Subject: Hot-swap 60 mm cooling fan for our rack server

We need a 60 mm, 12 V fan module to stand in a row behind the drives and cool the processors. A technician must change one with the server running, without tools. We expect to buy 200,000 a year and aim for a price below 8 euros.

Each fan must carry off 200 W with a 15 K air rise, against about 100 Pa. It runs without pause for five years, shaft horizontal, in air up to 60 °C. The supply is 12 V ±10%; starting and hot plugging included, it may draw 1.3 A. We send a 25 kHz speed command and expect two tachometer pulses a turn.

The bay is fixed: 62.5 x 43 mm clear, the short side along the airflow. The header at its bottom is a 2 x 2 blind-mate type, 3.0 mm pitch, centred 8.2 mm from one side wall and 25.7 mm from the inlet wall. It may stand 0.8 mm off and takes 32 N to mate. That side wall has a catch slot, 18 x 8 mm, centred 25 mm from the inlet wall, its upper edge 61.5 mm above the header's seating face. A keying groove, 2.5 mm wide and 2 mm deep, runs down the inlet wall, centred 2 mm from the same side wall. The module must go in one way round only.

The lid closes 83 mm above the header's seating face. Neighbouring fans cover the sides, so the module can be reached only from the lid end. Releasing it should take no more than 20 N. People will pull on it with 50 N and press a thumb on its inlet with as much. Loose cables and fingers must stay off the blades.

Moulded plastics must be rated UL 94 V-0. Please keep the module under 140 g.

**Design reasoning**

**What the bay leaves me**

I start with the air. At 60 °C it weighs about 1.06 kg/m³, so 200 W at 15 K needs 200 / (1.06 x 1005 x 15) = 12.5 l/s. That is a lot for a 60 mm fan against 100 Pa, so I want all the depth the bay allows. A frame 38 mm deep with a 4.5 mm guard ahead of it makes 42.5 mm in a 43 mm bay. A 28 mm frame would end about where the rotor ends and leave no room for vanes behind the rotor.

Across the bay there is 62.5 mm for a 60 mm fan. The obvious way to make a plain fan hot-swappable is a closed cradle round it, but two 1.5 mm walls make that 63 mm. So I add nothing to the width on one side: a carrier covers the inlet, the latch side and the plug's corner, and a cap the lid end.

Moulding them into the frame would save pieces. However, the rotor must enter from the inlet, because the motor base closes the outlet, so the guard has to be separate anyway. The latch also wants a tougher plastic than the frame does.

**Air and motor**

The motor base sits at the outlet on five leaning vanes. Struts at the inlet would throw their wakes into the blades; behind the rotor they turn its swirl into pressure. Seven blades run from 3 to 20 mm behind the inlet face, and the vanes start at 28 mm. Seven and five share no factor, so the blades do not all pass vanes together. The tip radius is 27.9 mm in a throat of 28.58 mm at the trailing edge, a gap of 0.68 mm. It grows to about 0.85 mm towards the front with the mould's draft, and a little more in the inlet's rounding.

For the motor I compare three phases with one. Three phases start from any position but need six switches. One phase needs a four-switch bridge, one Hall sensor and two winding pins, and the price decides for it. Its weakness is a dead point. I let each of the four tooth faces fall away to one side, from a 0.4 mm air gap to about 0.7 mm, which parks the rotor off that point.

The stack is 18 sheets of 0.5 mm, 9 mm high. Each tooth carries 60 turns of 0.28 mm wire. With a mean turn of 38 mm, 240 turns make 9.1 m and 0.0175 x 9.1 / 0.0616 = 2.6 ohm. At about 7 W running, or 0.58 A, the copper loses 0.9 W cold and about 1.15 W at 100 °C.

The ring-shaped board lies between stator and base. Its shunt limits the current to 1.16 A, and a slowly closing switch holds back the inrush of a hot plug. I expect the board to reach 90 to 120 °C, so its capacitors are 125 °C grades.

**Five years on a horizontal shaft**

A sleeve bearing is cheaper, but it loses its oil in hot air and wears to one side under a horizontal shaft. I take two 3 x 8 x 4 mm ball bearings, one in each end of a brass tube. A spring between hub and inlet bearing preloads both, with a clip on the shaft's far end as the abutment. Three active coils of 0.4 mm wire on a 3.9 mm mean diameter give 70,000 x 0.4⁴ / (8 x 3.9³ x 3) = 1.26 N/mm, and 2.5 mm of compression gives 3.1 N. In a knock towards the outlet a collar in the hub meets the bearing after 0.5 mm, while the hub's rim still has 0.5 mm to the base.

**Getting it out with one hand**

With the plug's nose 12.8 mm beyond the frame, the lid leaves 83 - 12.8 - 60 = 10.2 mm above the frame. No finger fits through a loop handle there. So the cap has two wells inside the module's outline: a lower one of 16 x 23 mm with a lip for a finger, and an upper one where the thumb reaches the latch.

The latch is the free end of the carrier's top wall, with no separate spring. Pressed through 9°, its barb, 14.3 mm from the root, would drop 14.3 x sin 9° = 2.2 mm if it hinged there. Bending evenly along the neck it drops about 10.5 x sin 9° = 1.6 mm, still more than the 1.5 mm it stands up. A flat on the duct then stops it. If the 7.5 mm neck did all the bending, its strain would be 1.65 x 0.157 / (2 x 7.5) = 1.7%. That is too near the breaking strain of glass-filled PBT for repeated use, so the carrier is PC-ABS. The usual guide for PC-ABS snap arms is about 2.5% once but only 1.5% repeatedly, so the neck must become longer or thinner unless a closer sum, with the wall beyond it bending too, comes out below that.

If someone pulls with 50 N without releasing it, the force acts about 1.8 mm off the middle of a neck 15.6 mm wide at its narrowest and about 1.5 mm thick: 50 x 1.8 / 5.85 + 50 / 23.4 = 18 MPa. The pull also tips the barb further into its slot.

A plug fixed to the module would fight a header that stands 0.8 mm off, so mine floats 1.2 mm each way in an open slot of the carrier. The module's play in the bay can add 0.3 mm to the 0.8, so 1 mm would fall 0.1 mm short. A ledge of the frame shuts it in. Its push goes through the holder's back on to a pad of the frame. In the other direction, a lug in a notch of the inlet flange and a tongue in the leads' window carry the pull, so the three snap hooks only hold the carrier on. A rail in the keying groove sets the way round.

The guard is the hard compromise. Six curved spokes hold off a flat hand and cables that lie across them, but alone they would leave openings up to 11.8 mm wide, with the blades 7.5 mm behind the guard's face. Two rings 1 mm wide, at 22.3 and 26.5 mm radius, bring these down to 3.3 mm. ISO 13857 asks for 2 mm of distance behind slots of up to 4 mm, and for 10 mm behind slots of up to 6 mm. The outlet has the same two rings, since the gaps between its vanes would be 11 mm wide or more. There the slots are up to 5.4 mm wide and the blades 18 mm in.

Each pair of rings covers about 310 mm². At 12.5 l/s the air's dynamic pressure is about 28 Pa in the guard and 19 Pa at the outlet, so I put their cost at 0.18 / 0.82² x 28 = 7.5 Pa and 0.15 / 0.85² x 19 = 4 Pa.

**Making 200,000**

The frame could be die-cast aluminium, stiffer and better at shedding heat. It has roughly 20 cm³, so it would gain about 22 g and bring the module from about 120 g to about 140 g, with no margin left. It would also need trimming and a machined seat for the tube. Injection-moulded PBT-GF30 closes straight round the brass tube. It asks for draft both ways from the throat, filled walls behind the vanes, and four slides for the waist between the flanges. Between the vanes the inlet's core reaches up to the outlet's rings; where a vane lies under a ring, the ring is filled in down to it.

The impeller is the same plastic, moulded over the shaft and the steel yoke so that one core centres both; its blades must not overlap in plan. Carrier and cap are moulded in PC-ABS, the insulators in nylon. The yoke is deep drawn from DC01 and plated, the laminations come interlocked from a progressive die, and tube and shaft are turned. Magnet, bearings, clip, pins, plug and contacts are bought.

Assembly starts with the stack: fit the insulators, wind the coils, solder on the board and leads. Glue the stator on the frame's tube, the board's notch on its key, and press the leads into their clamp. Fit the bearings. Glue the magnet into the rotor, magnetise and balance it, add the spring, pass the shaft through and fit the clip and label. Slide on the cap. Load the contacts into the plug and slide it into the carrier. Lower the carrier over the frame 8 mm short of its place and push it home until the hooks snap. No screw is used.

**Check against the brief**

- 200 W at 15 K and 100 Pa: I estimate 14 l/s at 120 Pa without the rings at inlet and outlet. At the 12.5 l/s needed they take about 12 Pa, so the fan must give 112 Pa; to be tested with them.
- 1.3 A: rated 1.16 A. The hot-plug inrush, estimated at 0.15 A, would make 1.31 A together with the motor, so the controller starts the motor only after the switch has closed; to be tested over 10.8 to 13.2 V.
- Speed command and two pulses a turn: each has its own lead; the board's circuit is not drawn here and is to be tested.
- Bay: met, 62 x 42.5 mm in 62.5 x 43, with only rail and barb beyond that, in their groove and slot: the rail is 1.6 mm wide in 2.5, the barb 15.6 x 6 mm in 18 x 8, its upper edge at 42.8 + 18.3 = 61.1 mm under the slot's 61.5.
- Lid: met, 75 mm against 83.
- Header 0.8 mm off: met on the drawn sizes, since the module's play in the bay lets the plug lie 8.5 mm from the side wall instead of 8.2, and 0.8 + 0.3 = 1.1 mm is within the 1.2 mm of float. The moulding tolerances must still be added up against the 0.1 mm left, and the slot and the plug's flanges widened if they exceed it. At the end of its float one side of the plug's flanges overlaps the slot's edge by only 6.3 - 1.2 - 4.7 = 0.4 mm; whether they still hold it there, and whether the nose always finds the header, is to be tested. Under 32 N I estimate that the plug gives 0.3 mm; to be tested.
- One way round: met, since turned round the rail makes 42.5 + 1.5 = 44 mm in a 43 mm bay. No tools: none is needed, but the pressed barb clears its slot by only 0.1 mm or so if the module lies against that wall; to be tested, and the barb made lower if it catches.
- Release under 20 N: estimated at 10 N, since bending the neck through 9° takes 2,400 x 4.39 x 0.157 / 7.5 = 220 N mm and the thumb presses about 23 mm from its middle; to be tested.
- 50 N pull: the latch neck is sound on paper, at 18 MPa where PC-ABS yields at about 40 MPa at 60 °C; the cap's snap pegs and the carrier's lug and tongue are to be tested. 50 N on the guard: to be tested.
- Cables: partly met; those that lie across the guard stay off the blades, but a thin loose end can pass between its rings, so this stays open: either the guard gets a finer mesh, its pressure loss worked out anew, or the buyer agrees to tie such ends back in the server, which is still to be asked. Fingers: met by the rings' spacing, with 7.5 mm to the blades at the inlet where 2 mm is asked, and 18 mm at the outlet where 10 mm is. This counts after unplugging too, which cuts the power while the rotor coasts.
- V-0: the grades chosen for the moulded pieces have it, but only from a certain thickness; their UL cards are to be checked for the insulators' slot linings, down to 0.6 mm, and the 1 mm rings of guard and outlet. The bonded magnet's plastic binder is to be checked.
- Five years at 60 °C: to be tested. That is 43,800 h, for which the life of the bearings' grease and of the capacitors at their own temperatures has yet to be calculated. The bearings are shielded, but nothing is watertight.
- 140 g: met by estimate, about 120 g.
- Price: not costed, so the 8 euros are unproven until pieces and assembly are quoted. The single-phase motor, moulded frame, one-piece carrier and snap assembly serve it.

design.py (build123d, millimetres) builds the pieces and their assembly, and ends with product, the parts list, where each made piece names the folder of its shop programs. Its other words: bodies: what moves as one, the first standing still; joins: how the copies of a body hold; joints: a tree, each at 0 in the pose drawn; stops: copies that meet at the end of a range; springs: their two ends; cables: drawn only; order: each copy with the way it comes from, and how far; show: about six seconds of the product at work; part_of: the larger machine; in_place: wound, tied or threaded where it sits; limbs: a latch, tab or flap that bends as part of its piece; yearly: how many are made in a year; spec: the ratings, loads, sizes and flows of such a product; tools: tool points with their payload.

FILE: design.py
"""Hot-swap server fan, 60 x 60 x 38, 12 V 1.16 A, 8000 rpm, four leads."""
from math import cos, degrees, radians, sin, tan

from build123d import *


# Pieces are built on the fan's axis: Z runs from the inlet face to the outlet, Y is up, the plug points along X.
DRAFT = 0.6
SLOPE = tan(radians(DRAFT))
BLEND = 0.6
UP = (Align.CENTER, Align.CENTER, Align.MIN)

# Frame
SIDE, DEPTH, CORNER_R = 60, 38, 4
HALF = SIDE / 2
TOP = 31.8  # the outlet flange stands higher and screens the latch
FLANGE, WALL = 4, 1.8
THROAT_R, MOUTH_R, INLET_R, FLAT, RIM_R = 28.5, 32.4, 31.5, 28.7, 33.8
BASE_R, BASE_WALL, WELL_R, BOSS_R = 17.3, 1.5, 6.5, 7.2
VANES, VANE_Z, VANE_AT, VANE_LEAN = 5, 28, 41.5, 11.5
VANE_RADII, VANE_BOW = (16.5, 24, 33.5), (-2, 13.5, 36)
EAR, EAR_X = 1.6, -20.5
EAR_Z = DEPTH - EAR
PEG_X, PEG_Y, PEG_H, SLOT_L, SLOT_W = -27, (26.9, -26.1), 0.7, 5, 3
POCKETS = ((37.5, 45, 2.4), (38.4, -45, 3.4))  # radius, angle, width
POCKET_L, POCKET_DEEP = 5, 2.8
PAD_Y, PAD_H = (17.5, 22), 0.5
SLIT_W, SLIT_Y = 27, (29.7, 30.3)
WINDOW_X, WINDOW_Z, NOTCH_AT, NOTCH_W = (15.3, 22), 29.5, 25, 7.4
HOLE_PITCH, HOLE_D = 50, 4.3  # for the carrier's hooks, in the inlet flange
CLAMP_X, CLAMP_Y, CLAMP_Z, CLAMP_W, PINCH = 21.3, (22.4, 29), 27, 4.5, 0.2  # the leads' clamp
KEY_R, KEY_AT, KEY_D = 15.4, 197, 1.6  # the board's key
LABEL_D, LABEL_T, RECESS_D = 30, 0.2, 32

# Impeller
BLADES, BLADE_AT, BLADE_SPAN, TIP_R = 7, 17.3, 36.2, 27.9
BLADE_Z, BLADE_RADII = (3, 20), (16, 23, 30)
LEADING_BOW, TRAILING_BOW = (3, -0.8, 0.7), (0.3, 4.3, -2.8)
HUB_R, HUB_Z, HUB_END, HUB_WALL = 17, 2, 27, 1.4
HUB_BOSS_R, LINING, END_PLAY = 4, 0.9, 0.5

# Motor
YOKE_D, YOKE_T, YOKE_R, YOKE_Z, YOKE_HOLE = 31, 0.76, 2.4, 8, 10
RIVETS, RIVET_R, RIVET_D = 4, 9, 2.5
MAGNET_BORE, MAGNET_Z, MAGNET_L, GLUE = 26.5, 11.5, 14.5, 0.03
SHEETS, SHEET_T, STACK_Z = 18, 0.5, 14.2
STACK = SHEETS * SHEET_T
LOCK_R, LOCK_D, LOCK_H, LOCK_TIGHT = 6.7, 0.9, 0.25, 0.02
STATOR_R, SHOE_R, RING_R, TOOTH_W, OPENING = 12.85, 11.1, 6.6, 3, 2.4
LINER, END_PLATE, COIL_T, CHEEK_H = 0.75, 0.8, 2.4, 3.6
TURNS, WIRE = 60, 0.28  # on each tooth, in series, neighbours wound opposite ways: 2.6 ohm in all
PIN_D, PIN_L, PIN_R, PIN_AT = 1, 7.5, 11.55, (180, 270)
BOARD_R, BOARD_T, BOARD_Z = 15.3, 1, 30.5
BOSS_Z = BOARD_Z + 0.3  # the stator seats on the tube's step alone
BEARING_BORE, BEARING_D, BEARING_W = 3, 8, 4  # size 693
SHAFT_D, SEAT_D = BEARING_BORE - 0.01, BEARING_D + 0.02  # the inner rings slide under the spring; the outer rings are bonded against their shoulders
TUBE_Z, TUBE_L, TUBE_D, TUBE_HEAD_D, TUBE_BORE = 12.5, 22.5, 10, 11, 7
TUBE_END, TUBE_STEP = TUBE_Z + TUBE_L, STACK_Z + STACK - TUBE_Z
SHAFT_Z, SHAFT_L, KNURL_D, KNURL_L, NECK_D, NECK_W = 3.6, 33, 3.2, 3.5, 2.6, 0.8
GROOVE_D, GROOVE_W, CLIP_T, CHAMFER = 2.3, 0.7, 0.6, 0.3  # DIN 6799 size 2.3
GROOVE_END = TUBE_END + CLIP_T - SHAFT_Z
SPRING_D, SPRING_WIRE, SPRING_L, SPRING_FREE = 4.3, 0.4, 4, 6.5

# Carrier and end cap; their sides, rail and barb mate with a bay of the server maker's own sizes
GUARD_T, STAND_OFF, GUARD_HUB_R, GUARD_R = 2.8, 1.7, 18.5, 30.3  # with its rings it keeps cables, hands and fingertips off the blades
SPOKES, SPOKE_W, VENT_R, VENT_W, VENT_SPAN = 6, 2.4, 14, 4, 28
RINGS, RING_W = (26.5, 22.3), 1  # radii, the outer first; both guard and outlet have them
GUARD_Z = -STAND_OFF - GUARD_T
SPOKE_ARC = ((14.5, -1.5), (21.9, 13), (20.5, 25))
HOOK_AT, HOOK_W, HOOK_ROOT, HOOK_END, HOOK_PLAY = (0, 180, 270), 2.8, -3, 6.2, 0.15
PUSH_HOME = HOOK_END + EAR + 0.2  # the carrier is lowered over the frame this far short of its place
LATCH_ROOT, LATCH_NECK, LATCH_Z, LATCH_SWING, STOP_R = -4, -11.5, (12.4, 28), 9, 29.8
WALL_Y, WALL_DRAFT = HALF + 0.05, 0.5  # underside of the top wall
TAB_Y, TAB_T, TAB_SLANT, LIP_H, LIP_W, CHEEK_T = 19.6, 1.9, 48, 0.6, 1.2, 1.2
BARB_X, BARB_L, BARB_H = -18.3, 6, 1.5
HOLDER_BACK = HALF + PAD_H - (DEPTH - FLANGE - GUARD_Z) * tan(radians(WALL_DRAFT))  # its drafted back comes to lie on the frame's pad
HOLDER_X, HOLDER_Y, HOLDER_Z, HOLDER_FLOOR = (HOLDER_BACK, 34.3), (17.9, 32), 36, 32.1
TENON_X, TENON_Y = 28, 28.4
LUG_X, LUG_W, LUG_PLAY = 20, 2.4, 0.1
RAIL_X, RAIL_Y, RAIL_H, LEAD_IN = (0, 27), (29.4, 31), 1.5, (2, 1.2)
CAP_X, CAP_TOP, PLAY = -32.2, 31.3, 0.2
WELL_Y, WELL_NEAR, WELL_FAR, WELL_CORNER = (-14, 13), (8, 4), 31, 3  # lower and upper
GRIP_Z = (WELL_NEAR[0] + WELL_CORNER, VANE_Z - 1)

# Plug, for a 2 x 2 blind-mate header of 3.0 pitch whose ground pin stands ahead, and leads of 22 AWG
PLUG_X, PLUG_Y, PLUG_Z, PLUG_L, PLUG_W, PLUG_PITCH, FLOAT = 26.8, 24, 21, 16, 7, 3, 1.2
PLUG_FLANGE_W, PLUG_FLANGE_T = 12.6, 1.1
LEAD_D, LEAD_HOLE, LEAD_R, LEAD_AT = 1.3, 1, 13, (36, 24, 12, 0)  # speed, tachometer, ground, 12 V; their holes in the board


def polar(r, angle):
    return r * cos(radians(angle)), r * sin(radians(angle))


def turned(*points):
    """A body of revolution about Z through corners (r, z), or (r, z, radius) if rounded."""
    with BuildPart() as body:
        with BuildSketch(Plane.XZ) as section:
            Polygon(*[p[:2] for p in points], align=None)
            for r, z, radius in (p for p in points if len(p) == 3):
                fillet(section.vertices().sort_by_distance((r, z))[0], radius)
        revolve(axis=Axis.Z)
    return body.part


def block(x, y, z):
    return Solid.make_box(x[1] - x[0], y[1] - y[0], z[1] - z[0], Plane((x[0], y[0], z[0])))


def pattern(shape, count):
    return [shape.rotate(Axis.Z, 360 * k / count) for k in range(count)]


def fin(radii, rows):
    """A loft through rows (z, angles of one face, angles of the other), with one angle at each of three radii."""
    with BuildPart() as body:
        for z, first, second in rows:
            with BuildSketch(Plane.XY.offset(z)):
                with BuildLine():
                    a = ThreePointArc(*map(polar, radii, first))
                    b = ThreePointArc(*map(polar, radii, second))
                    Line(a @ 0, b @ 0)
                    RadiusArc(b @ 1, a @ 1, radii[2])
                make_face()
        loft()
    return body.part


def aside(radii, angles, mm):
    return [a + degrees(mm / r) for r, a in zip(radii, angles)]


def foil(radii, rows):
    """A blade or vane from rows (z, angles of its middle, width round the axis)."""
    return fin(radii, [(z, aside(radii, mid, -w / 2), aside(radii, mid, w / 2)) for z, mid, w in rows])


def lee(radii, rows):
    """What a blade or vane covers, seen from its first edge: the walls there are drafted the other way."""
    z0, edge, w = rows[0]
    return fin(radii, [(z, aside(radii, edge, -w / 2 - 0.2 - 0.05 * abs(z - z0)), mid) for z, mid, _ in rows])


STEPS = (0, 0.25, 0.5, 0.75, 1)
VANE = [(DEPTH - (DEPTH - VANE_Z) * t, [VANE_AT + a + VANE_LEAN * t * (1 + t) / 2 for a in VANE_BOW], 1.3 + 1.8 * t * (1 - t)) for t in STEPS]
BLADE = [(BLADE_Z[0] + (BLADE_Z[1] - BLADE_Z[0]) * t,
          [BLADE_AT + BLADE_SPAN * t * (1.3 - 0.3 * t) + a + (b - a) * t for a, b in zip(LEADING_BOW, TRAILING_BOW)],
          1.5 - 0.3 * t + 2.2 * t * (1 - t)) for t in STEPS]


def outline(top=HALF):
    with BuildSketch() as face:
        Polygon((-HALF, -HALF), (HALF, -HALF), (HALF, top), (-HALF, top), align=None)
        fillet(face.vertices().sort_by_distance((HALF, -HALF))[0], CORNER_R)
    return face.sketch


def duct():
    """The air's way, with the walls filled in behind each vane."""
    throat = lambda z: THROAT_R + (VANE_Z - z) * SLOPE
    with BuildPart() as air:
        add(turned((BASE_R + 0.1, VANE_Z), (THROAT_R - 0.1, VANE_Z), (MOUTH_R, DEPTH), (BASE_R - 0.05, DEPTH)))
        add(pattern(lee(VANE_RADII, VANE), VANES), mode=Mode.SUBTRACT)
        add(turned((0, 0), (INLET_R, 0), (throat(3), 3, 3), (throat(DEPTH), DEPTH), (BASE_R + 0.3, DEPTH), (BASE_R + 0.15, VANE_Z), (0, VANE_Z)))
        with BuildSketch(Plane.XY.offset(VANE_Z)):
            Rectangle(2 * FLAT, 2 * FLAT)
        extrude(amount=VANE_Z, both=True, taper=-DRAFT, mode=Mode.INTERSECT)
    return air.part


def lead_clamp():
    """A forked rib behind the window: the four leads are pressed into it one above another."""
    (floor, top), gap = CLAMP_Y, LEAD_D - PINCH
    with BuildPart() as rib:
        with BuildSketch(Plane.XZ.offset(-17)):
            with Locations((CLAMP_X, CLAMP_Z)):
                Rectangle(CLAMP_W, 1.8)
        extrude(amount=17 - top, taper=DRAFT)
        with BuildSketch():
            with Locations((CLAMP_X, floor)):
                Polygon((0, 0), (gap / 2 - 0.03, 0), (gap / 2 + 0.03, top - floor - 1), (gap / 2 + 0.5, top - floor), (0, top - floor), align=None)
            mirror(about=Plane.YZ.offset(CLAMP_X))
        extrude(amount=DEPTH, mode=Mode.SUBTRACT)
    return rib.part


def plug_ledge():
    """A web under the plug's tail, which shuts the plug in its holder."""
    with BuildPart() as web:
        with BuildSketch(Plane.XZ.offset(-8)):
            with Locations((HALF - 1, PLUG_Z)):
                Rectangle(8, 1.5, align=(Align.MAX, Align.CENTER))
        extrude(amount=8 - (PLUG_Y - PLUG_W / 2 - FLOAT), taper=DRAFT)
    return web.part


def mortise():
    """For the holder's tenon, in the back of the outlet flange, with a flared mouth."""
    low, high, mouth = TENON_Y + 0.3, HALF + 0.1, DEPTH - FLANGE
    with BuildPart() as cut:
        with BuildSketch(Plane.YZ.offset(TENON_X)):
            Polygon((low - 0.4, mouth - 0.2), (high + 0.4, mouth - 0.2), (high, mouth + 0.6), (high, HOLDER_Z + 0.3), (low, HOLDER_Z + 0.3), (low, mouth + 0.6), align=None)
        extrude(amount=3)
    return cut.part


def frame_outside():
    duct_r, (root, tip) = THROAT_R + WALL, PAD_Y
    with BuildPart() as frame:
        extrude(outline(), DEPTH)
        # Outlet flange, with two pads
        with BuildSketch(Plane.XY.offset(DEPTH)):
            Polygon((HALF, root), (HALF + PAD_H, tip - 1.5), (HALF + PAD_H, tip), (HALF, tip), align=None)
            mirror(about=Plane.XZ)
            add(outline(TOP))
        extrude(amount=-FLANGE)
        # The upper pad runs on under the holder and takes the plug's push; a ramp leads the holder on to it
        add(block((HALF, HALF + PAD_H), (tip, TENON_Y - PLAY), (DEPTH - FLANGE, HOLDER_Z)))
        with BuildSketch(Plane.XZ.offset(-root)):
            with Locations((HALF, DEPTH - FLANGE)):
                Polygon((0, 0), (1, 0), (1, 1.2), align=None)
        extrude(amount=root - TOP, mode=Mode.SUBTRACT)
        # Waist between the flanges, and room for the holder's tenon
        add(turned((duct_r, FLANGE + 0.1, BLEND), (46, FLANGE - 0.2), (46, DEPTH - FLANGE + 0.2), (duct_r + 2.2, DEPTH - FLANGE - 0.1, BLEND), (duct_r, VANE_Z - 0.5, 5)), mode=Mode.SUBTRACT)
        add([mortise(), block((TENON_X - PLAY, SIDE), (TENON_Y - PLAY, SIDE), (0, 2 * FLANGE))], mode=Mode.SUBTRACT)
        # Notch in the inlet flange for the carrier's lug
        add(block((LUG_X - LUG_W / 2 - LUG_PLAY, LUG_X + LUG_W / 2 + LUG_PLAY), (TENON_Y - PLAY, SIDE), (0, 2 * FLANGE)), mode=Mode.SUBTRACT)
        add([lead_clamp(), plug_ledge()])
        # Flat that stops the latch
        add(Rot(Z=90 + TAB_SLANT + LATCH_SWING) * block((STOP_R, duct_r + 2), (-8, 8), (LATCH_Z[0] - 0.5, LATCH_Z[1] + 0.5)), mode=Mode.SUBTRACT)
    return frame.part


def make_frame():
    floor = DEPTH - WALL
    with BuildPart() as frame:
        add(frame_outside())
        add(duct().cut(*pattern(foil(VANE_RADII, VANE), VANES)), mode=Mode.SUBTRACT)
        add([outlet_ring(r) for r in RINGS])
        # Motor base: a ribbed cup with a boss round the bearing tube
        add(turned((BASE_R - BASE_WALL + 0.1, VANE_Z), (BASE_R - BASE_WALL, floor, BLEND), (WELL_R + BASE_WALL + 0.1, floor, BLEND), (WELL_R + BASE_WALL, floor - 2),
                   (BOSS_R + 0.1, floor - 2.8), (BOSS_R, BOSS_Z), (0, BOSS_Z), (0, VANE_Z)), mode=Mode.SUBTRACT)
        with BuildSketch(Plane.XY.offset(floor)):
            with PolarLocations(11.7, VANES, VANE_AT + VANE_LEAN):
                Rectangle(9, 1)
        extrude(amount=-2, taper=DRAFT)
        # Key that turns the board, and so the stator, to the leads' notch
        with BuildSketch(Plane.XY.offset(floor)):
            with PolarLocations(KEY_R + 0.2, 1, KEY_AT):
                SlotCenterToCenter(0.4, KEY_D)
        extrude(amount=VANE_Z + 0.5 - floor, taper=DRAFT)
        add(turned((0, BOSS_Z), (TUBE_HEAD_D / 2, BOSS_Z), (TUBE_HEAD_D / 2, TUBE_END), (WELL_R - 0.1, TUBE_END), (WELL_R, DEPTH - LABEL_T),
                   (RECESS_D / 2, DEPTH - LABEL_T), (RECESS_D / 2, DEPTH), (0, DEPTH)), mode=Mode.SUBTRACT)
        # Notch and window for the leads
        add([lead_notch(), lead_window()], mode=Mode.SUBTRACT)
        # A slit parts the top strip from the duct, whose wall stands back there
        add(block((-SLIT_W / 2, SLIT_W / 2), SLIT_Y, (DEPTH - FLANGE, DEPTH)), mode=Mode.SUBTRACT)
        with BuildSketch(Plane.XY.offset(DEPTH)):
            Polygon((-SLIT_W / 2 - 1.3, FLAT), (SLIT_W / 2 + 1.3, FLAT), (SLIT_W / 2, SLIT_Y[1]), (-SLIT_W / 2, SLIT_Y[1]), align=None)
        extrude(amount=-1, mode=Mode.SUBTRACT)
        # Seats and ramped pegs for the cap's ears
        with BuildSketch(Plane.XY.offset(DEPTH)):
            Rectangle(SIDE, 2 * SIDE, align=(Align.MAX, Align.CENTER))
            Circle(RIM_R, mode=Mode.SUBTRACT)
        extrude(amount=-EAR, mode=Mode.SUBTRACT)
        with Locations(*[(PEG_X, y, EAR_Z) for y in PEG_Y]):
            add(peg())
        add(Pos(PEG_X, PEG_Y[0]) * Rot(X=180) * peg())
        # Corner pockets, pockets behind the pads, and hook holes
        with BuildSketch(Plane.XY.offset(DEPTH)):
            for radius, angle, width in POCKETS:
                with PolarLocations(radius, 1, angle):
                    Rectangle(width, POCKET_L)
            add(offset(outline(TOP), -1, mode=Mode.PRIVATE), mode=Mode.INTERSECT)
        extrude(amount=-POCKET_DEEP, mode=Mode.SUBTRACT)
        with BuildSketch(Plane.XY.offset(DEPTH)):
            with Locations((HALF - 1, PAD_Y[1])):
                Polygon((-0.7, -4.2), (0, 0), (2, 0), (2, 0.9), (-1.6, 0.9), (-2.4, 0.2), (-2.4, -1.7), align=None)
            mirror(about=Plane.XZ)
        extrude(amount=-EAR, mode=Mode.SUBTRACT)
        add(at_hooks(Solid.make_cylinder(HOLE_D / 2, FLANGE + 0.5)), mode=Mode.SUBTRACT)
    return frame.part


def outlet_ring(r):
    """A ring across the outlet, behind the leads; it is filled in down to each vane under it, so that the mould opens."""
    half, (_, front, w) = RING_W / 2, VANE[-1]
    fill = fin(VANE_RADII, [(z, mid, aside(VANE_RADII, front, w / 2 + 0.2 + 0.05 * (z - VANE_Z))) for z, mid, _ in VANE])
    with BuildPart() as ring:
        add(Pos(Z=EAR_Z) * Solid.make_cylinder(SIDE, FLANGE))
        add(pattern(fill, VANES))
        add(turned((r - half - 0.1, VANE_Z), (r + half + 0.1, VANE_Z), (r + half, DEPTH), (r - half, DEPTH)), mode=Mode.INTERSECT)
    return ring.part


def lead_notch():
    with BuildPart() as cut:
        with BuildSketch(Plane.XY.offset(DEPTH - WALL)):
            with PolarLocations(BASE_R - 1.2, 1, NOTCH_AT):
                Rectangle(2.8, NOTCH_W)
        extrude(amount=VANE_Z + WALL - DEPTH, taper=-1)
    return cut.part


def lead_window():
    with BuildPart() as cut:
        with BuildSketch(Plane.XZ.offset(-17)):
            Polygon((WINDOW_X[0], WINDOW_Z), (WINDOW_X[1], WINDOW_Z), (WINDOW_X[1], EAR_Z - 0.2), (WINDOW_X[0], EAR_Z - 0.2), align=None)
        extrude(amount=-16, taper=-DRAFT)
    return cut.part


def peg():
    with BuildPart() as body:
        with BuildSketch():
            SlotOverall(SLOT_L - 2 * PLAY, SLOT_W - 2 * PLAY, rotation=90)
            Rectangle(SLOT_W, 1, mode=Mode.SUBTRACT)
        extrude(amount=PEG_H)
        split(bisect_by=Plane((0.2, 0, PEG_H), z_dir=(-0.4, 0, 1)), keep=Keep.BOTTOM)
    return body.part


def make_impeller():
    """Moulded over shaft and yoke, which one core centres. The finished rotor is balanced to G6.3 in two planes,
    with putty in the nose's bays and in the yoke's rim, beyond the magnet."""
    (lead, trail), deck, floor = BLADE_Z, YOKE_Z - HUB_WALL, YOKE_Z + YOKE_T + LINING
    rim, bore, seat, stop = HUB_R - 0.3 - HUB_WALL, YOKE_D / 2 - YOKE_T, TUBE_Z - SPRING_L, TUBE_Z - END_PLAY
    with BuildPart() as impeller:
        add(turned((0, HUB_Z), (HUB_R - 0.3, HUB_Z, 0.8), (HUB_R, trail), (HUB_R - 0.15, HUB_END), (0, HUB_END)))
        add(pattern(lee(BLADE_RADII, BLADE) & turned((0, lead), (HUB_R + 0.35, lead), (HUB_R + 0.05, trail), (0, trail)), BLADES))
        add(pattern(foil(BLADE_RADII, BLADE) & Solid.make_cylinder(TIP_R, DEPTH), BLADES))
        # Ribbed bays in the nose
        add(turned((HUB_BOSS_R - 0.1, HUB_Z), (rim, HUB_Z), (rim - 0.1, deck, BLEND), (HUB_BOSS_R, deck, BLEND)), mode=Mode.SUBTRACT)
        with BuildSketch(Plane.XY.offset(deck)):
            with PolarLocations(9.5, BLADES):
                Rectangle(13, 1)
        extrude(amount=HUB_Z + 0.5 - deck, taper=DRAFT)
        # Inside the yoke: the spring's seat, a collar that stops the rotor on the bearing in a knock, and the magnet's seat
        add(turned((0, seat), (SPRING_D / 2 + 0.35, seat), (SPRING_D / 2 + 0.4, stop), (HUB_BOSS_R - 0.1, stop), (HUB_BOSS_R, floor, BLEND),
                   (MAGNET_BORE / 2, floor, BLEND), (MAGNET_BORE / 2 + 0.1, MAGNET_Z), (bore, MAGNET_Z), (bore, HUB_END), (0, HUB_END)), mode=Mode.SUBTRACT)
        add([Pos(Z=SHAFT_Z) * make_shaft(), Pos(Z=YOKE_Z) * make_yoke()], mode=Mode.SUBTRACT)
    return impeller.part

def make_shaft():
    r, knurl, neck = SHAFT_D / 2, KNURL_D / 2, KNURL_L + NECK_W
    return turned((0, 0), (knurl - CHAMFER, 0), (knurl, CHAMFER), (knurl, KNURL_L), (NECK_D / 2, KNURL_L), (NECK_D / 2, neck), (r, neck),
                  (r, GROOVE_END - GROOVE_W), (GROOVE_D / 2, GROOVE_END - GROOVE_W), (GROOVE_D / 2, GROOVE_END), (r, GROOVE_END),
                  (r, SHAFT_L - CHAMFER), (r - CHAMFER, SHAFT_L), (0, SHAFT_L))


def make_bearing_tube():
    seat, bore, nose, head = SEAT_D / 2, TUBE_BORE / 2, TUBE_D / 2, TUBE_HEAD_D / 2
    return turned((seat + 0.2, 0), (nose - CHAMFER, 0), (nose, CHAMFER), (nose, TUBE_STEP), (head, TUBE_STEP), (head, TUBE_L), (seat + 0.2, TUBE_L),
                  (seat, TUBE_L - 0.2), (seat, TUBE_L - BEARING_W), (bore, TUBE_L - BEARING_W), (bore, BEARING_W), (seat, BEARING_W), (seat, 0.2))


def cup(d, radius, z, height):
    return turned((0, z), (d / 2, z, radius), (d / 2, z + height), (0, z + height))


def make_yoke():
    with BuildPart() as yoke:
        add(cup(YOKE_D, YOKE_R + YOKE_T, 0, HUB_END - YOKE_Z))
        add(cup(YOKE_D - 2 * YOKE_T, YOKE_R, YOKE_T, DEPTH), mode=Mode.SUBTRACT)
        Cylinder(YOKE_HOLE / 2, DEPTH, mode=Mode.SUBTRACT)
        with PolarLocations(RIVET_R, RIVETS):  # the hub's plastic runs through these and takes the torque
            Cylinder(RIVET_D / 2, DEPTH, mode=Mode.SUBTRACT)
    return yoke.part


def sleeve(bore, d, length):
    return turned((bore / 2, 0), (d / 2, 0), (d / 2, length), (bore / 2, length))


def make_magnet():
    bore, r = MAGNET_BORE / 2, YOKE_D / 2 - YOKE_T - GLUE
    return turned((bore, 0), (r - CHAMFER, 0), (r, 1), (r, MAGNET_L), (bore, MAGNET_L))


def make_spring():
    return sleeve(SPRING_D - 2 * SPRING_WIRE, SPRING_D, SPRING_L)


def make_inner_ring():
    return sleeve(BEARING_BORE, 4.4, BEARING_W) - Pos(Z=BEARING_W / 2) * Torus(2.75, 0.85)

def make_outer_ring():  # balls and shields are drawn as one with it
    r, w = BEARING_D / 2, BEARING_W
    return turned((2.25, 0.3), (3.3, 0.3), (3.3, 0), (r - 0.15, 0), (r, 0.15), (r, w - 0.15), (r - 0.15, w), (3.3, w), (3.3, w - 0.3), (2.25, w - 0.3)) + Pos(Z=w / 2) * Torus(2.75, 0.8)


def make_clip():
    with BuildPart() as clip:
        with BuildSketch():
            Circle(3)
            Circle(GROOVE_D / 2, mode=Mode.SUBTRACT)
            Polygon((0, -0.95), (1, -0.95), (3, -1.4), (3, 1.4), (1, 0.95), (0, 0.95), align=None, mode=Mode.SUBTRACT)
        extrude(amount=CLIP_T)
    return clip.part


def slot(lining):
    """The room between two teeth, less a lining."""
    with BuildSketch() as face:
        Circle(SHOE_R - lining)
        Circle(RING_R + lining, mode=Mode.SUBTRACT)
        with Locations((TOOTH_W / 2 + lining,) * 2):
            Rectangle(SHOE_R, SHOE_R, align=Align.MIN, mode=Mode.INTERSECT)
    return face.sketch


def openings(width):
    with BuildSketch() as face:
        with PolarLocations(SHOE_R + 0.5, 4, 45):
            Rectangle(5, width)
    return face.sketch


def make_lamination():
    with BuildPart() as sheet:
        with BuildSketch() as face:
            with BuildLine():
                for a in range(0, 360, 90):  # each pole falls away to one side, so that the rotor parks off its dead point
                    pole = ThreePointArc(polar(STATOR_R, a - 42), polar(STATOR_R - 0.08, a), polar(STATOR_R - 0.3, a + 42))
                    Line(pole @ 1, polar(STATOR_R, a + 48))
            make_face()
            add([*pattern(slot(0), 4), openings(OPENING)], mode=Mode.SUBTRACT)
            fillet(face.vertices(), 0.25)
            Circle(TUBE_D / 2 + GLUE, mode=Mode.SUBTRACT)
        extrude(amount=SHEET_T)
        # Half-sheared pegs: the die presses each sheet on to the last, all one way up
        with PolarLocations(LOCK_R, 4):
            Cylinder((LOCK_D + LOCK_TIGHT) / 2, SHEET_T + LOCK_H, align=UP)
            Cylinder(LOCK_D / 2, LOCK_H, align=UP, mode=Mode.SUBTRACT)
    return sheet.part


def make_insulator(collar=CHEEK_H):
    deep, ring, cheek = STACK / 2 - 0.1, RING_R + LINER, SHOE_R - LINER
    with BuildPart() as cap:
        add(sleeve(TUBE_HEAD_D + 2 * PLAY, 2 * STATOR_R - 0.8, END_PLATE))
        add(turned((ring - 1, END_PLATE), (ring, END_PLATE), (ring - 0.08, collar), (ring - 0.92, collar)))
        add(turned((cheek, END_PLATE), (cheek + 0.9, END_PLATE), (cheek + 0.86, CHEEK_H), (cheek + 0.04, CHEEK_H)))
        add(pattern(loft([slot(0.02), Pos(Z=-deep) * slot(0.08)], mode=Mode.PRIVATE), 4))
        add(pattern(loft([Pos(Z=END_PLATE) * slot(LINER + 0.01), Pos(Z=-deep) * slot(LINER - 0.05)], mode=Mode.PRIVATE), 4), mode=Mode.SUBTRACT)
        with BuildSketch(Plane.XY.offset(END_PLATE)):
            add(openings(OPENING))
        extrude(amount=STACK, both=True, taper=-DRAFT, mode=Mode.SUBTRACT)
    return cap.part


def make_terminal_insulator():
    with BuildPart() as cap:
        add(make_insulator(BOARD_Z - BOARD_T - STACK_Z - STACK))
        with PolarLocations(LOCK_R, 4):  # room for the last sheet's pegs
            Cylinder(LOCK_D / 2 + 0.1, LOCK_H + 0.05, align=UP, mode=Mode.SUBTRACT)
        with Locations(*[polar(PIN_R, a) for a in PIN_AT]):
            add(turned((0, 0), (1.15, 0), (1.15, END_PLATE), (1.11, CHEEK_H), (0, CHEEK_H)))
            add(turned((0, END_PLATE), (PIN_D / 2, END_PLATE), (PIN_D / 2, CHEEK_H), (0, CHEEK_H)), mode=Mode.SUBTRACT)
    return cap.part


def make_coil():  # the room that its turns fill
    w, h = TOOTH_W + 2 * LINER + 0.04, STACK + 2 * END_PLATE
    with BuildPart() as coil:
        with BuildSketch(Plane.YZ):
            RectangleRounded(w + 2 * COIL_T, h + 2 * COIL_T, COIL_T)
            Rectangle(w, h, mode=Mode.SUBTRACT)
        extrude(amount=SHOE_R)
        add(Pos(Z=-h) * sleeve(2 * (RING_R + LINER + 0.02), 2 * (SHOE_R - LINER - 0.02), 2 * h), mode=Mode.INTERSECT)
    return coil.part


def make_pin():
    return turned((0, 0), (PIN_D / 2, 0), (PIN_D / 2, PIN_L), (0, PIN_L))


def make_board():  # its parts face the stator
    with BuildPart() as board:
        with BuildSketch():
            Circle(BOARD_R)
            Circle(TUBE_HEAD_D / 2 + PLAY, mode=Mode.SUBTRACT)
            with Locations(*[polar(PIN_R, -a) for a in PIN_AT]):
                Circle(PIN_D / 2 + 0.1, mode=Mode.SUBTRACT)
            with Locations(*[polar(LEAD_R, -a) for a in LEAD_AT]):
                Circle(LEAD_HOLE / 2, mode=Mode.SUBTRACT)
            with Locations(polar(KEY_R, -KEY_AT)):
                Circle((KEY_D + PLAY) / 2, mode=Mode.SUBTRACT)
        extrude(amount=BOARD_T)
    return board.part


def make_label():
    return turned((0, 0), (LABEL_D / 2, 0), (LABEL_D / 2, LABEL_T), (0, LABEL_T))


def at_hooks(shape):
    return [Rot(Z=a) * Pos(HOLE_PITCH / 2, HOLE_PITCH / 2) * Rot(Z=45) * shape for a in HOOK_AT]


def hook_room():
    with BuildPart() as room:
        with BuildSketch(Plane.XY.offset(GUARD_Z)):
            with Locations((2, 0)):
                Rectangle(2.4, HOOK_W)
        extrude(amount=HOOK_END - GUARD_Z, taper=0.8)
    return room.part


def hook_window():
    r = HOLE_D / 2
    return hook_room() & turned((r - 0.17, GUARD_Z), (2 * r, GUARD_Z), (2 * r, FLANGE + HOOK_PLAY), (r - 0.05, FLANGE + HOOK_PLAY))


def slant(y, under=0):
    """The point at height y on the latch's slanted leg, or so far under its outer face."""
    a = radians(TAB_SLANT)
    return BARB_X + (y - HOLDER_Y[1]) / tan(a) + under / sin(a), y


def latch_underside():
    """From the spring to the tab's tip; it thickens toward the barb, so that the latch bends at its root."""
    return [(LATCH_NECK, WALL_Y), slant(HALF - 1.6, TAB_T), slant(TAB_Y - TAB_T, TAB_T), (CAP_X, TAB_Y - TAB_T)]


def latch_relief():
    """What is cut from the top wall and the guard's corner to free the latch."""
    with BuildPart() as cut:
        with BuildSketch(Plane.XZ.offset(-HALF)) as plan:
            Polygon((CAP_X - 1, GUARD_Z), (LATCH_ROOT + 1, GUARD_Z), (LATCH_ROOT, FLANGE + 1), (LATCH_NECK + 3, FLANGE + 1), (LATCH_NECK + 2, LATCH_Z[0]), (CAP_X - 1, LATCH_Z[0]), align=None)
            fillet(plan.vertices().filter_by_position(Axis.X, LATCH_NECK, LATCH_ROOT), 2)
        extrude(amount=-5)
        with BuildSketch(Plane.XY.offset(GUARD_Z)):
            Polygon(*latch_underside(), (CAP_X - 1, TAB_Y - TAB_T), (CAP_X - 1, HALF + 1), (LATCH_NECK, HALF + 1), align=None)
        extrude(amount=LATCH_Z[0] - GUARD_Z)
    return cut.part


def holder_recess():
    """The plug holder's channel, the notch in its end, and the slot that the plug slides into from below and floats in."""
    slot, flanges, top = PLUG_W / 2 + FLOAT, PLUG_FLANGE_W / 2 + FLOAT, HOLDER_Y[1] - WALL
    with BuildPart() as cut:
        add(block((HOLDER_FLOOR, SIDE), (HOLDER_Y[0] + WALL, top), (-EAR, HOLDER_Z - 1.5)))
        add(block((HOLDER_FLOOR + 1.2, SIDE), (22.8, top), (PLUG_Z, HOLDER_Z)))
        add(block((HOLDER_FLOOR, SIDE), (HOLDER_Y[0], PLUG_Y), (PLUG_Z - flanges, PLUG_Z + flanges)))
        add(block((HALF, SIDE), (HOLDER_Y[0], PLUG_Y + slot), (PLUG_Z - slot, PLUG_Z + slot)))
        # Room for the plug's rear under the tenon
        add(block((TENON_X - 1, HALF + PAD_H), (TENON_Y, PLUG_Y + slot), (PLUG_Z - flanges, PLUG_Z + flanges)))
    return cut.part


def lead_in():
    """The chamfer on the holder's leading edge, for the bay's mouth."""
    x, (long, high) = HOLDER_X[1], LEAD_IN
    with BuildPart() as cut:
        with BuildSketch(Plane.XZ):
            Polygon((x - long, GUARD_Z), (SIDE, GUARD_Z), (SIDE, GUARD_Z + high), (x, GUARD_Z + high), align=None)
        extrude(amount=-SIDE)
    return cut.part


def lug():
    """Under the top wall: it passes the pull of latch and plug to the inlet flange, so that the hooks only hold the carrier on."""
    with BuildPart() as rib:
        with BuildSketch(Plane.XY.offset(-STAND_OFF)):
            with Locations((LUG_X, TENON_Y)):
                Rectangle(LUG_W, HALF + 1 - TENON_Y, align=(Align.CENTER, Align.MIN))
        extrude(amount=STAND_OFF + FLANGE, taper=WALL_DRAFT)
        chamfer(rib.faces().sort_by(Axis.Z)[-1].edges().filter_by(Axis.Y), 0.5)
    return rib.part


def make_carrier():
    top, (left, right), shoulder = HOLDER_Y[1], WINDOW_X, DEPTH - FLANGE - 0.5
    with BuildPart() as carrier:
        # Top wall, whose free end is the latch, with a ramped barb; beyond it the latch dips between the flanges to a lipped thumb tab
        with BuildSketch(Plane.XY.offset(GUARD_Z)):
            Polygon(*latch_underside()[::-1], (TENON_X, WALL_Y), (TENON_X, TENON_Y), (HOLDER_X[0] + 1, TENON_Y), (HOLDER_X[0] + 1, top),
                    (BARB_X + BARB_L, top), (BARB_X + 0.8, top + BARB_H), (BARB_X, top + BARB_H), slant(top), slant(TAB_Y),
                    (CAP_X + LIP_W + LIP_H, TAB_Y), (CAP_X + LIP_W, TAB_Y + LIP_H), (CAP_X, TAB_Y + LIP_H), align=None)
        extrude(amount=HOLDER_Z - GUARD_Z, taper=WALL_DRAFT)
        # A cheek stiffens the tab
        with BuildSketch(Plane.XY.offset(LATCH_Z[0])) as cheek:
            Polygon((CAP_X + 0.4, TAB_Y - 0.9), slant(TAB_Y - 0.9, 0.9), slant(TOP, 0.9), (CAP_X + 0.4, TOP), align=None)
            fillet(cheek.vertices().sort_by_distance((CAP_X, TOP))[0], 1)
        extrude(amount=CHEEK_T)
        # The wall's tongue closes the leads' window and passes the plug's pull to the frame; its tenon ties the holder to the outlet flange
        with BuildSketch(Plane.XZ):
            Polygon((CAP_X - 1, LATCH_Z[1]), (LATCH_ROOT, LATCH_Z[1]), (2, shoulder), (left, shoulder), (left + 0.5, HOLDER_Z), (CAP_X - 1, HOLDER_Z), align=None)
        extrude(amount=-SIDE, mode=Mode.SUBTRACT)
        with BuildSketch(Plane.XZ.offset(-HALF)) as notch:
            Polygon((right - 0.4, HOLDER_Z), (right, HOLDER_Z - 0.5), (right + 0.05, shoulder - 0.5), (SIDE, shoulder), (SIDE, HOLDER_Z), align=None)
            fillet(notch.vertices().sort_by_distance((right, shoulder))[0], 0.9)
        extrude(amount=-5, mode=Mode.SUBTRACT)
        # Plug holder: a channel with a slot
        with BuildSketch(Plane.XY.offset(GUARD_Z)) as post:
            Polygon((HOLDER_X[0], HOLDER_Y[0]), (HOLDER_X[1], HOLDER_Y[0]), (HOLDER_X[1], top), (HOLDER_X[0], top), align=None)
            fillet(post.vertices().group_by(Axis.X)[-1], 0.9)
        extrude(amount=HOLDER_Z - GUARD_Z, taper=WALL_DRAFT)
        add([holder_recess(), lead_in()], mode=Mode.SUBTRACT)
        # Guard, and the rim that stands it off the inlet
        with BuildSketch(Plane.XY.offset(GUARD_Z)):
            add(outline())
        extrude(amount=-GUARD_Z, taper=1)
        add([block((HALF - 1, HALF + 1), (HOLDER_Y[0] + 0.2, HALF + 1), (GUARD_Z, -0.5)), block((0, HALF), (HALF - 1, HALF + 1), (GUARD_Z, -0.5))])
        with BuildSketch(Plane.XY.offset(-STAND_OFF)):
            RectangleRounded(2 * FLAT + 0.2, 2 * FLAT + 0.2, CORNER_R - 1)
            add(Pos(TENON_X, TENON_Y) * Rectangle(4, 4, align=Align.MIN, mode=Mode.PRIVATE), mode=Mode.SUBTRACT)
        extrude(amount=STAND_OFF, taper=-2, mode=Mode.SUBTRACT)
        add([block((-SIDE, EAR_X + PLAY), (-SIDE, 0), (-STAND_OFF, 0)), block((-SIDE, LATCH_NECK), (0, SIDE), (-STAND_OFF, 0)), latch_relief()], mode=Mode.SUBTRACT)
        with BuildSketch(Plane.XY.offset(GUARD_Z)):
            add(guard_openings())
        extrude(amount=GUARD_T, mode=Mode.SUBTRACT)
        add(lug())
        # Rail for a groove in the bay, so that the module goes in one way round only
        with BuildSketch(Plane.XZ.offset(-RAIL_Y[0])):
            Polygon((RAIL_X[0], GUARD_Z), (RAIL_X[0], GUARD_Z - RAIL_H), (RAIL_X[1] - LEAD_IN[0], GUARD_Z - RAIL_H), (RAIL_X[1], GUARD_Z), align=None)
        extrude(amount=RAIL_Y[0] - RAIL_Y[1])
        # Three hooks, each rooted in a well to make it longer, and with a window under its barb
        add(at_hooks(Pos(0.9, 0, HOOK_ROOT) * Solid.make_cylinder(2.6, -HOOK_ROOT)), mode=Mode.SUBTRACT)
        hook = hook_room() & Pos(Z=HOOK_ROOT) * Solid.make_cylinder(HOLE_D / 2 + 0.45, SIDE)
        add(at_hooks(hook.split(Plane((1.5, 0, HOOK_END), z_dir=(1, 0, 0.6)), Keep.BOTTOM)))
        add(at_hooks(hook_window()), mode=Mode.SUBTRACT)
    return carrier.part


def guard_openings():
    with BuildSketch() as spoke:
        SlotArc(Edge.make_three_point_arc(*SPOKE_ARC), SPOKE_W)
    with BuildSketch() as rings:
        for r in RINGS:
            Circle(r + RING_W / 2)
            Circle(r - RING_W / 2, mode=Mode.SUBTRACT)
    with BuildSketch() as face:
        Circle(GUARD_R)
        Rectangle(2 * FLAT, 2 * FLAT, mode=Mode.INTERSECT)
        Circle(GUARD_HUB_R, mode=Mode.SUBTRACT)
        add([*pattern(spoke.sketch, SPOKES), rings.sketch], mode=Mode.SUBTRACT)
        for k in range(SPOKES):  # vents that feed the blades' roots
            SlotArc(Edge.make_circle(VENT_R, start_angle=0, end_angle=VENT_SPAN), VENT_W, rotation=360 * k / SPOKES)
    return face.sketch


def ear_holes():
    with BuildPart() as cut:
        with BuildSketch(Plane.XY.offset(EAR_Z)):
            with Locations(*[(PEG_X, y) for y in PEG_Y]):
                SlotOverall(SLOT_L, SLOT_W, rotation=90)
        extrude(amount=EAR)
        # One rear ear snaps over a peg; a hook of the carrier pins the other, with room to bend inward
        with BuildSketch(Plane.XY.offset(-EAR)):
            with Locations((PEG_X, PEG_Y[0])):
                SlotOverall(SLOT_L, SLOT_W, rotation=90)
            with PolarLocations(HOLE_PITCH / 2 ** 0.5 + 1.45, 1, 225):
                Rectangle(2.7, HOOK_W + PLAY)
        extrude(amount=EAR)
    return cut.part


def cap_room():
    """The frame's room between the cap's ears, which clear the mouth's rim and the inlet."""
    inside = Plane.YZ.offset(-HALF - PLAY)
    with BuildPart() as room:
        with BuildSketch(inside):
            with Locations((0, EAR_Z / 2)):
                Rectangle(SIDE + 10, EAR_Z)
        extrude(amount=12, taper=-DRAFT)
        for radius, z in ((RIM_R + PLAY, EAR_Z - 1), (INLET_R, -EAR)):
            with BuildSketch(Plane.XY.offset(z)):
                Circle(radius)
                split(bisect_by=inside)
            extrude(amount=EAR + 1)
    return room.part


def grip_rebate():
    """Leaves a lip for the finger on the lower well's edge."""
    return block((CAP_X + LIP_W, EAR_X), (WELL_Y[0] - 1, WELL_Y[0] + LIP_H), GRIP_Z)


def make_end_cap():
    (lower, upper), near, far = WELL_Y, WELL_NEAR, WELL_FAR
    with BuildPart() as cap:
        # Side wall with two wells: the upper for the thumb on the latch, the lower for a finger
        with BuildSketch(Plane.YZ.offset(EAR_X)) as wall:
            Polygon((-HALF, -EAR), (CAP_TOP, -EAR), (CAP_TOP, near[1]), (upper, near[1]), (upper, far), (CAP_TOP, far), (CAP_TOP, DEPTH), (-HALF, DEPTH),
                    (-HALF, far), (lower, far), (lower, near[0]), (-HALF, near[0]), align=None)
            fillet(wall.vertices().filter_by_position(Axis.X, lower, upper), WELL_CORNER)
        extrude(amount=CAP_X - EAR_X, taper=DRAFT)
        fillet(cap.faces().sort_by(Axis.X)[0].edges(), 0.4)
        add([cap_room(), ear_holes()], mode=Mode.SUBTRACT)
        # Flat that the finger or a gripper bears on
        add(block((-HALF - PLAY, 2 - HALF), (lower + LIP_H, lower + LIP_H + 1.2), GRIP_Z))
        add(grip_rebate(), mode=Mode.SUBTRACT)
    return cap.part


def make_plug():
    """Along X from its rear face: four cavities, a key, and two flanges that straddle the holder's floor."""
    h = PLUG_W / 2
    with BuildPart() as plug:
        add([block((0, PLUG_L), (-h, h), (-h, h)), block((7.6, 11.1), (-h - 2.1, -h), (-1.5, 1.5))])
        for x in (HOLDER_X[0] + 0.1 - PLUG_FLANGE_T, HOLDER_FLOOR + 0.05):
            with BuildSketch(Plane.YZ.offset(x - PLUG_X)):
                Rectangle(PLUG_W, PLUG_FLANGE_W)
            extrude(amount=PLUG_FLANGE_T)
        for start, end, wide, high in ((0, 8.5, 1.9, 1.9), (8.5, 14.6, 1.9, 2.6), (14.6, PLUG_L, 1, 1)):
            with BuildSketch(Plane.YZ.offset(start)):
                with GridLocations(PLUG_PITCH, PLUG_PITCH, 2, 2):
                    Rectangle(wide, high)
            extrude(amount=end - start, mode=Mode.SUBTRACT)
        chamfer([e for w in plug.faces().sort_by(Axis.X)[-1].inner_wires() for e in w.edges()], 0.7)
        chamfer(plug.faces().sort_by(Axis.X)[-1].outer_wire().edges(), 0.4)
    return plug.part


def make_contact():
    with BuildPart() as contact:
        add(block((0, 12), (-0.9, 0.9), (-0.9, 0.9)))
        with BuildSketch(Plane.XZ):  # lances
            Polygon((6.05, 0.9), (8.5, 0.9), (6.05, 1.28), align=None)
            mirror(about=Plane.XZ)
        extrude(amount=0.3, both=True)
        add(block((5, 12), (-0.35, 0.35), (-0.35, 0.35)), mode=Mode.SUBTRACT)
    return contact.part


FAN = Pos(0, DEPTH, HALF) * Rot(90, 0, 0)
CAVITIES = [(PLUG_X + 2.5, PLUG_Y + y * PLUG_PITCH / 2, PLUG_Z + z * PLUG_PITCH / 2) for y, z in ((1, -1), (1, 1), (-1, -1), (-1, 1))]
BEARING_Z = (TUBE_Z, TUBE_END - BEARING_W)

if __name__ == "__main__":
    lamination, coil, pin, inner_ring, outer_ring, contact = make_lamination(), make_coil(), make_pin(), make_inner_ring(), make_outer_ring(), make_contact()
    assembly = Compound(children=[
        FAN * make_frame(),  # Frame-1
        FAN * Pos(Z=TUBE_Z) * make_bearing_tube(),  # Bearing tube-1
        *[FAN * Pos(Z=STACK_Z + k * SHEET_T) * lamination for k in range(SHEETS)],  # Lamination
        FAN * Pos(Z=STACK_Z) * Rot(X=180) * make_insulator(),  # Insulator-1
        FAN * Pos(Z=STACK_Z + STACK) * make_terminal_insulator(),  # Terminal insulator-1
        *[FAN * Pos(Z=STACK_Z + STACK / 2) * Rot(Z=PIN_AT[1] + 90 * k) * coil for k in range(4)],  # Coil
        *[FAN * Pos(*polar(PIN_R, a), STACK_Z + STACK + END_PLATE) * pin for a in PIN_AT],  # Terminal pin
        FAN * Pos(Z=BOARD_Z) * Rot(X=180) * make_board(),  # Board-1
        *[FAN * Pos(Z=z) * outer_ring for z in BEARING_Z],  # Bearing outer ring
        *[FAN * Pos(Z=z) * inner_ring for z in BEARING_Z],  # Bearing inner ring
        FAN * make_impeller(),  # Impeller-1
        FAN * Pos(Z=SHAFT_Z) * make_shaft(),  # Shaft-1
        FAN * Pos(Z=YOKE_Z) * make_yoke(),  # Yoke-1
        FAN * Pos(Z=MAGNET_Z) * make_magnet(),  # Magnet-1
        FAN * Pos(Z=TUBE_Z - SPRING_L) * make_spring(),  # Spring-1
        FAN * Pos(Z=TUBE_END) * make_clip(),  # Clip-1
        FAN * Pos(Z=DEPTH - LABEL_T) * make_label(),  # Label-1
        FAN * make_end_cap(),  # End cap-1
        FAN * make_carrier(),  # Carrier-1
        FAN * Pos(PLUG_X, PLUG_Y, PLUG_Z) * make_plug(),  # Plug-1
        *[FAN * Pos(*p) * contact for p in CAVITIES],  # Contact
    ])


def spot(x, y, z):
    return [x, DEPTH - z, HALF + y]

def run(d, finish, *points):
    """A wire through points (place, heading) on the fan's axes."""
    return {"d": d, "finish": finish, "through": [["frame", spot(*p), [u, -w, v]] for p, (u, v, w) in points]}


def lead(k, colour):
    """From the board through the base's notch, across the duct, through the window and the clamp, and in a slack loop to the plug."""
    _, y, z = CAVITIES[k]
    x, held = WINDOW_X[0] + 2.4 + k, CLAMP_Y[0] + (3.5 - k) * LEAD_D
    return run(LEAD_D, colour + " plastic", ((*polar(LEAD_R, LEAD_AT[k]), BOARD_Z), (0, 0, 1)), ((*polar(BASE_R, 34 - 4.9 * k), 35.3), (0.45, 0.9, 0)),
               ((x, 25.8 - 1.1 * k, 35.3 - 0.9 * (k % 2)), (0.15, 1, 0)), ((CLAMP_X, held, CLAMP_Z + 1.5), (0, 0, -1)), ((CLAMP_X, held, CLAMP_Z - 1.5), (0, 0, -1)),
               ((CLAMP_X + 1.2, held, z - 4), (1, 0, 0)), ((PLUG_X - 0.5, y, z), (1, 0, 0)), (CAVITIES[k], (1, 0, 0)))


def link(r0, a0, r1, a1):
    """Winding wire from one coil or pin to the next."""
    z = STACK_Z + STACK + END_PLATE + COIL_T
    return run(WIRE, "copper", ((*polar(r0, a0), z + 0.8 * (r0 == PIN_R)), (*polar(1, a0 + 90 + 90 * (r0 > r1)), 0)), ((*polar(r1, a1), z + 0.8 * (r1 == PIN_R)), (*polar(1, a1 + 90 - 90 * (r1 > r0)), 0)))


INLET, OUTLET = [0, 1, 0], [0, -1, 0]
product = {
    "name": "Hot-swap server fan 60 x 38",
    "yearly": 200000,
    "part_of": "server",

    "pieces": {
        "Frame": {"folder": "frame", "material": "PBT-GF30 V0", "finish": "#22262c plastic"},
        "Impeller": {"folder": "impeller", "material": "PBT-GF30 V0", "finish": "#1a1d22 plastic"},
        "End cap": {"folder": "end_cap", "material": "PC-ABS V0", "finish": "#22262c plastic"},
        "Carrier": {"folder": "carrier", "material": "PC-ABS V0", "finish": "#e62238 plastic"},
        "Bearing tube": {"folder": "bearing_tube", "material": "brass C360", "finish": "brass"},
        "Shaft": {"folder": "shaft", "material": "stainless steel 420", "finish": "stainless steel"},
        "Yoke": {"folder": "yoke", "material": "steel DC01", "finish": "zinc steel"},
        "Lamination": {"folder": "lamination", "material": "electrical steel M400-50A", "finish": "steel"},  # the strip is bought with its insulating coat
        "Insulator": {"folder": "insulator", "material": "PA6 V0", "finish": "black plastic"},
        "Terminal insulator": {"folder": "terminal_insulator", "material": "PA6 V0", "finish": "black plastic"},
        "Spring": {"folder": "spring", "material": "stainless steel 304", "finish": "stainless steel"},
        "Board": {"folder": "board", "material": "FR4", "finish": "green plastic"},
        "Label": {"folder": "label", "material": "PET", "finish": "#e9edf8 plastic"},
        "Coil": {"bought": f"enamelled copper wire {WIRE}, {TURNS} turns", "material": "copper", "finish": "copper", "grams": 1.3},
        "Terminal pin": {"bought": "knurled, tinned terminal pin 1 x 7.5", "material": "brass", "finish": "tin"},
        "Magnet": {"bought": "bonded ferrite ring magnet 29.4 x 26.5 x 14.5, 4 poles", "material": "ferrite", "finish": "dark grey plastic", "grams": 6.5},
        "Bearing outer ring": {"bought": "ball bearing 693ZZ 3 x 8 x 4", "material": "bearing steel 100Cr6", "finish": "steel"},
        "Bearing inner ring": {"bought": "ball bearing 693ZZ 3 x 8 x 4", "material": "bearing steel 100Cr6", "finish": "steel"},
        "Clip": {"bought": "DIN6799 2.3"},
        "Plug": {"bought": "blind-mate plug housing 2 x 2, 3.0 pitch, with slide-in flanges", "material": "PA6 V0", "finish": "#85858a plastic"},
        "Contact": {"bought": "crimp socket contact, 3.0 pitch, 22 AWG, 5 A", "material": "phosphor bronze", "finish": "tin"},
    },
    "bodies": {"frame": ["Frame-1"], "rotor": ["Impeller-1", "Shaft-1", "Yoke-1", "Magnet-1", "Spring-1", "Clip-1", "Bearing inner ring-1", "Bearing inner ring-2"]},
    "joins": [
        ["Frame-1", "Bearing tube-1", "overmould"], ["Impeller-1", "Shaft-1", "overmould"], ["Impeller-1", "Yoke-1", "overmould"], ["Magnet-1", "Yoke-1", "glue"],
        *[[f"Lamination-{k}", f"Lamination-{k + 1}", "press"] for k in range(1, SHEETS)],
        *[[f"Lamination-{k}", "Bearing tube-1", "glue"] for k in range(1, SHEETS + 1)],
        *[[f"Coil-{k}", cap, "tie"] for k in range(1, 5) for cap in ("Insulator-1", "Terminal insulator-1")],
        *[[f"Terminal pin-{k}", other, how] for k in (1, 2) for other, how in (("Terminal insulator-1", "overmould"), ("Board-1", "solder"))],
        *[[f"Bearing outer ring-{k}", "Bearing tube-1", "glue"] for k in (1, 2)],
        *[[f"Contact-{k}", "Plug-1", "snap"] for k in range(1, 5)],
        ["Clip-1", "Shaft-1", "snap"], ["Label-1", "Frame-1", "glue"], ["End cap-1", "Frame-1", "snap"], ["Carrier-1", "Frame-1", "snap"],
    ],
    "joints": [{"name": "spin", "type": "hinge", "on": "frame", "moves": "rotor", "at": spot(0, 0, TUBE_Z), "axis": INLET}],
    "limbs": [{"name": "latch", "of": "Carrier-1", "box": [[CAP_X - 1, WELL_Y[1], FLANGE], [LATCH_ROOT, TOP + 3, LATCH_Z[1] + 1]],
               "at": spot(LATCH_ROOT, HALF + 1, sum(LATCH_Z) / 2), "axis": OUTLET, "range": [0, LATCH_SWING]}],
    "stops": [{"joint": "latch", "at": LATCH_SWING, "between": ["latch", "Frame-1"]}],
    "springs": [{"copy": "Spring-1", "from": ["rotor", spot(0, 0, TUBE_Z - SPRING_L)], "to": ["rotor", spot(0, 0, TUBE_Z)]}],
    "cables": [*map(lead, range(4), ("#2f9ad8", "#b8904a", "#26262a", "#d8405c")),
               link(PIN_R, PIN_AT[1], 9, PIN_AT[1]), *[link(8, PIN_AT[1] + 90 * k + 10, 8, PIN_AT[1] + 90 * k + 80) for k in range(3)], link(9, PIN_AT[0], PIN_R, PIN_AT[0])],
    "order": [
        {"put": ["Bearing tube-1"]}, {"put": ["Frame-1"], "from": OUTLET, "travel": 40},
        {"group": "terminals", "steps": [{"put": ["Terminal pin-1", "Terminal pin-2"]}, {"put": ["Terminal insulator-1"], "from": INLET, "travel": 15}]},
        {"group": "stator", "steps": [
            # The stack leaves the die as one
            {"put": ["Lamination-1"]}, *[{"put": [f"Lamination-{k}"], "from": OUTLET, "travel": 5} for k in range(2, SHEETS + 1)],
            {"put": ["Insulator-1"], "from": INLET, "travel": 10}, {"put": ["@terminals"], "from": OUTLET, "travel": 10},
            {"put": [f"Coil-{k}" for k in range(1, 5)], "in_place": "wound"}, {"put": ["Board-1"], "from": OUTLET, "travel": 10}]},
        {"put": ["@stator"], "from": INLET, "travel": 40},
        {"put": ["Bearing outer ring-1", "Bearing inner ring-1"], "from": INLET, "travel": 20},
        {"put": ["Bearing outer ring-2", "Bearing inner ring-2"], "from": OUTLET, "travel": 10},
        {"group": "rotor", "steps": [
            {"put": ["Shaft-1", "Yoke-1"]}, {"put": ["Impeller-1"], "from": INLET, "travel": 35},
            {"put": ["Magnet-1"], "from": OUTLET, "travel": 30}, {"put": ["Spring-1"], "from": OUTLET, "travel": 35}]},
        # The rotor is magnetised and balanced before it goes in
        {"put": ["@rotor"], "from": INLET, "travel": 45},
        {"put": ["Clip-1"], "path": [[-3.2, 0, 0], [0, -10, 0]]},
        {"put": ["Label-1"], "from": OUTLET, "travel": 5},
        {"put": ["End cap-1"], "from": [-1, 0, 0], "travel": 15},
        # The crimped leads pass the window one by one, are pressed into the clamp, and go into the loose plug
        {"group": "plug", "steps": [{"put": ["Plug-1"]}, {"put": [f"Contact-{k}" for k in range(1, 5)], "from": [-1, 0, 0], "travel": 16}]},
        {"group": "carrier", "steps": [{"put": ["Carrier-1"]}, {"put": ["@plug"], "from": [0, 0, -1], "travel": 12}]},
        {"put": ["@carrier"], "path": [[0, PUSH_HOME, 0], [0, 0, 65]]},
    ],
    "show": [{"move": {"latch": LATCH_SWING}, "seconds": 0.7}, {"move": {"latch": 0}, "seconds": 0.5}, {"move": {"spin": 2160}, "seconds": 5, "steady": True}],
    # 13.9 W is the most it may draw; at 8000 rpm it takes about 7 W. Loads: mating the plug, a pull on the cap, a thumb on the guard
    "spec": {"volts": 12, "watts": 13.9, "grams": 120, "size": [75, 44, 63.5], "air": {"in": INLET, "watts": 200, "rise": 15},
             "mates": [["Plug-1", "2 x 2 blind-mate header, 3.0 pitch"]],
             "swap": {"pull": [-1, 0, 0], "grip": "End cap-1", "release": "latch", "tools": False}, "floats": {"Plug-1": FLOAT}, "amps": {"Contact-3": 1.16, "Contact-4": 1.16},
             "loads": [{"on": "Plug-1", "newtons": 32, "way": [-1, 0, 0]}, {"on": "End cap-1", "newtons": 50, "way": [-1, 0, 0]},
                       {"on": "Carrier-1", "newtons": 50, "way": OUTLET, "at": spot(0, 0, GUARD_Z)}]},
}
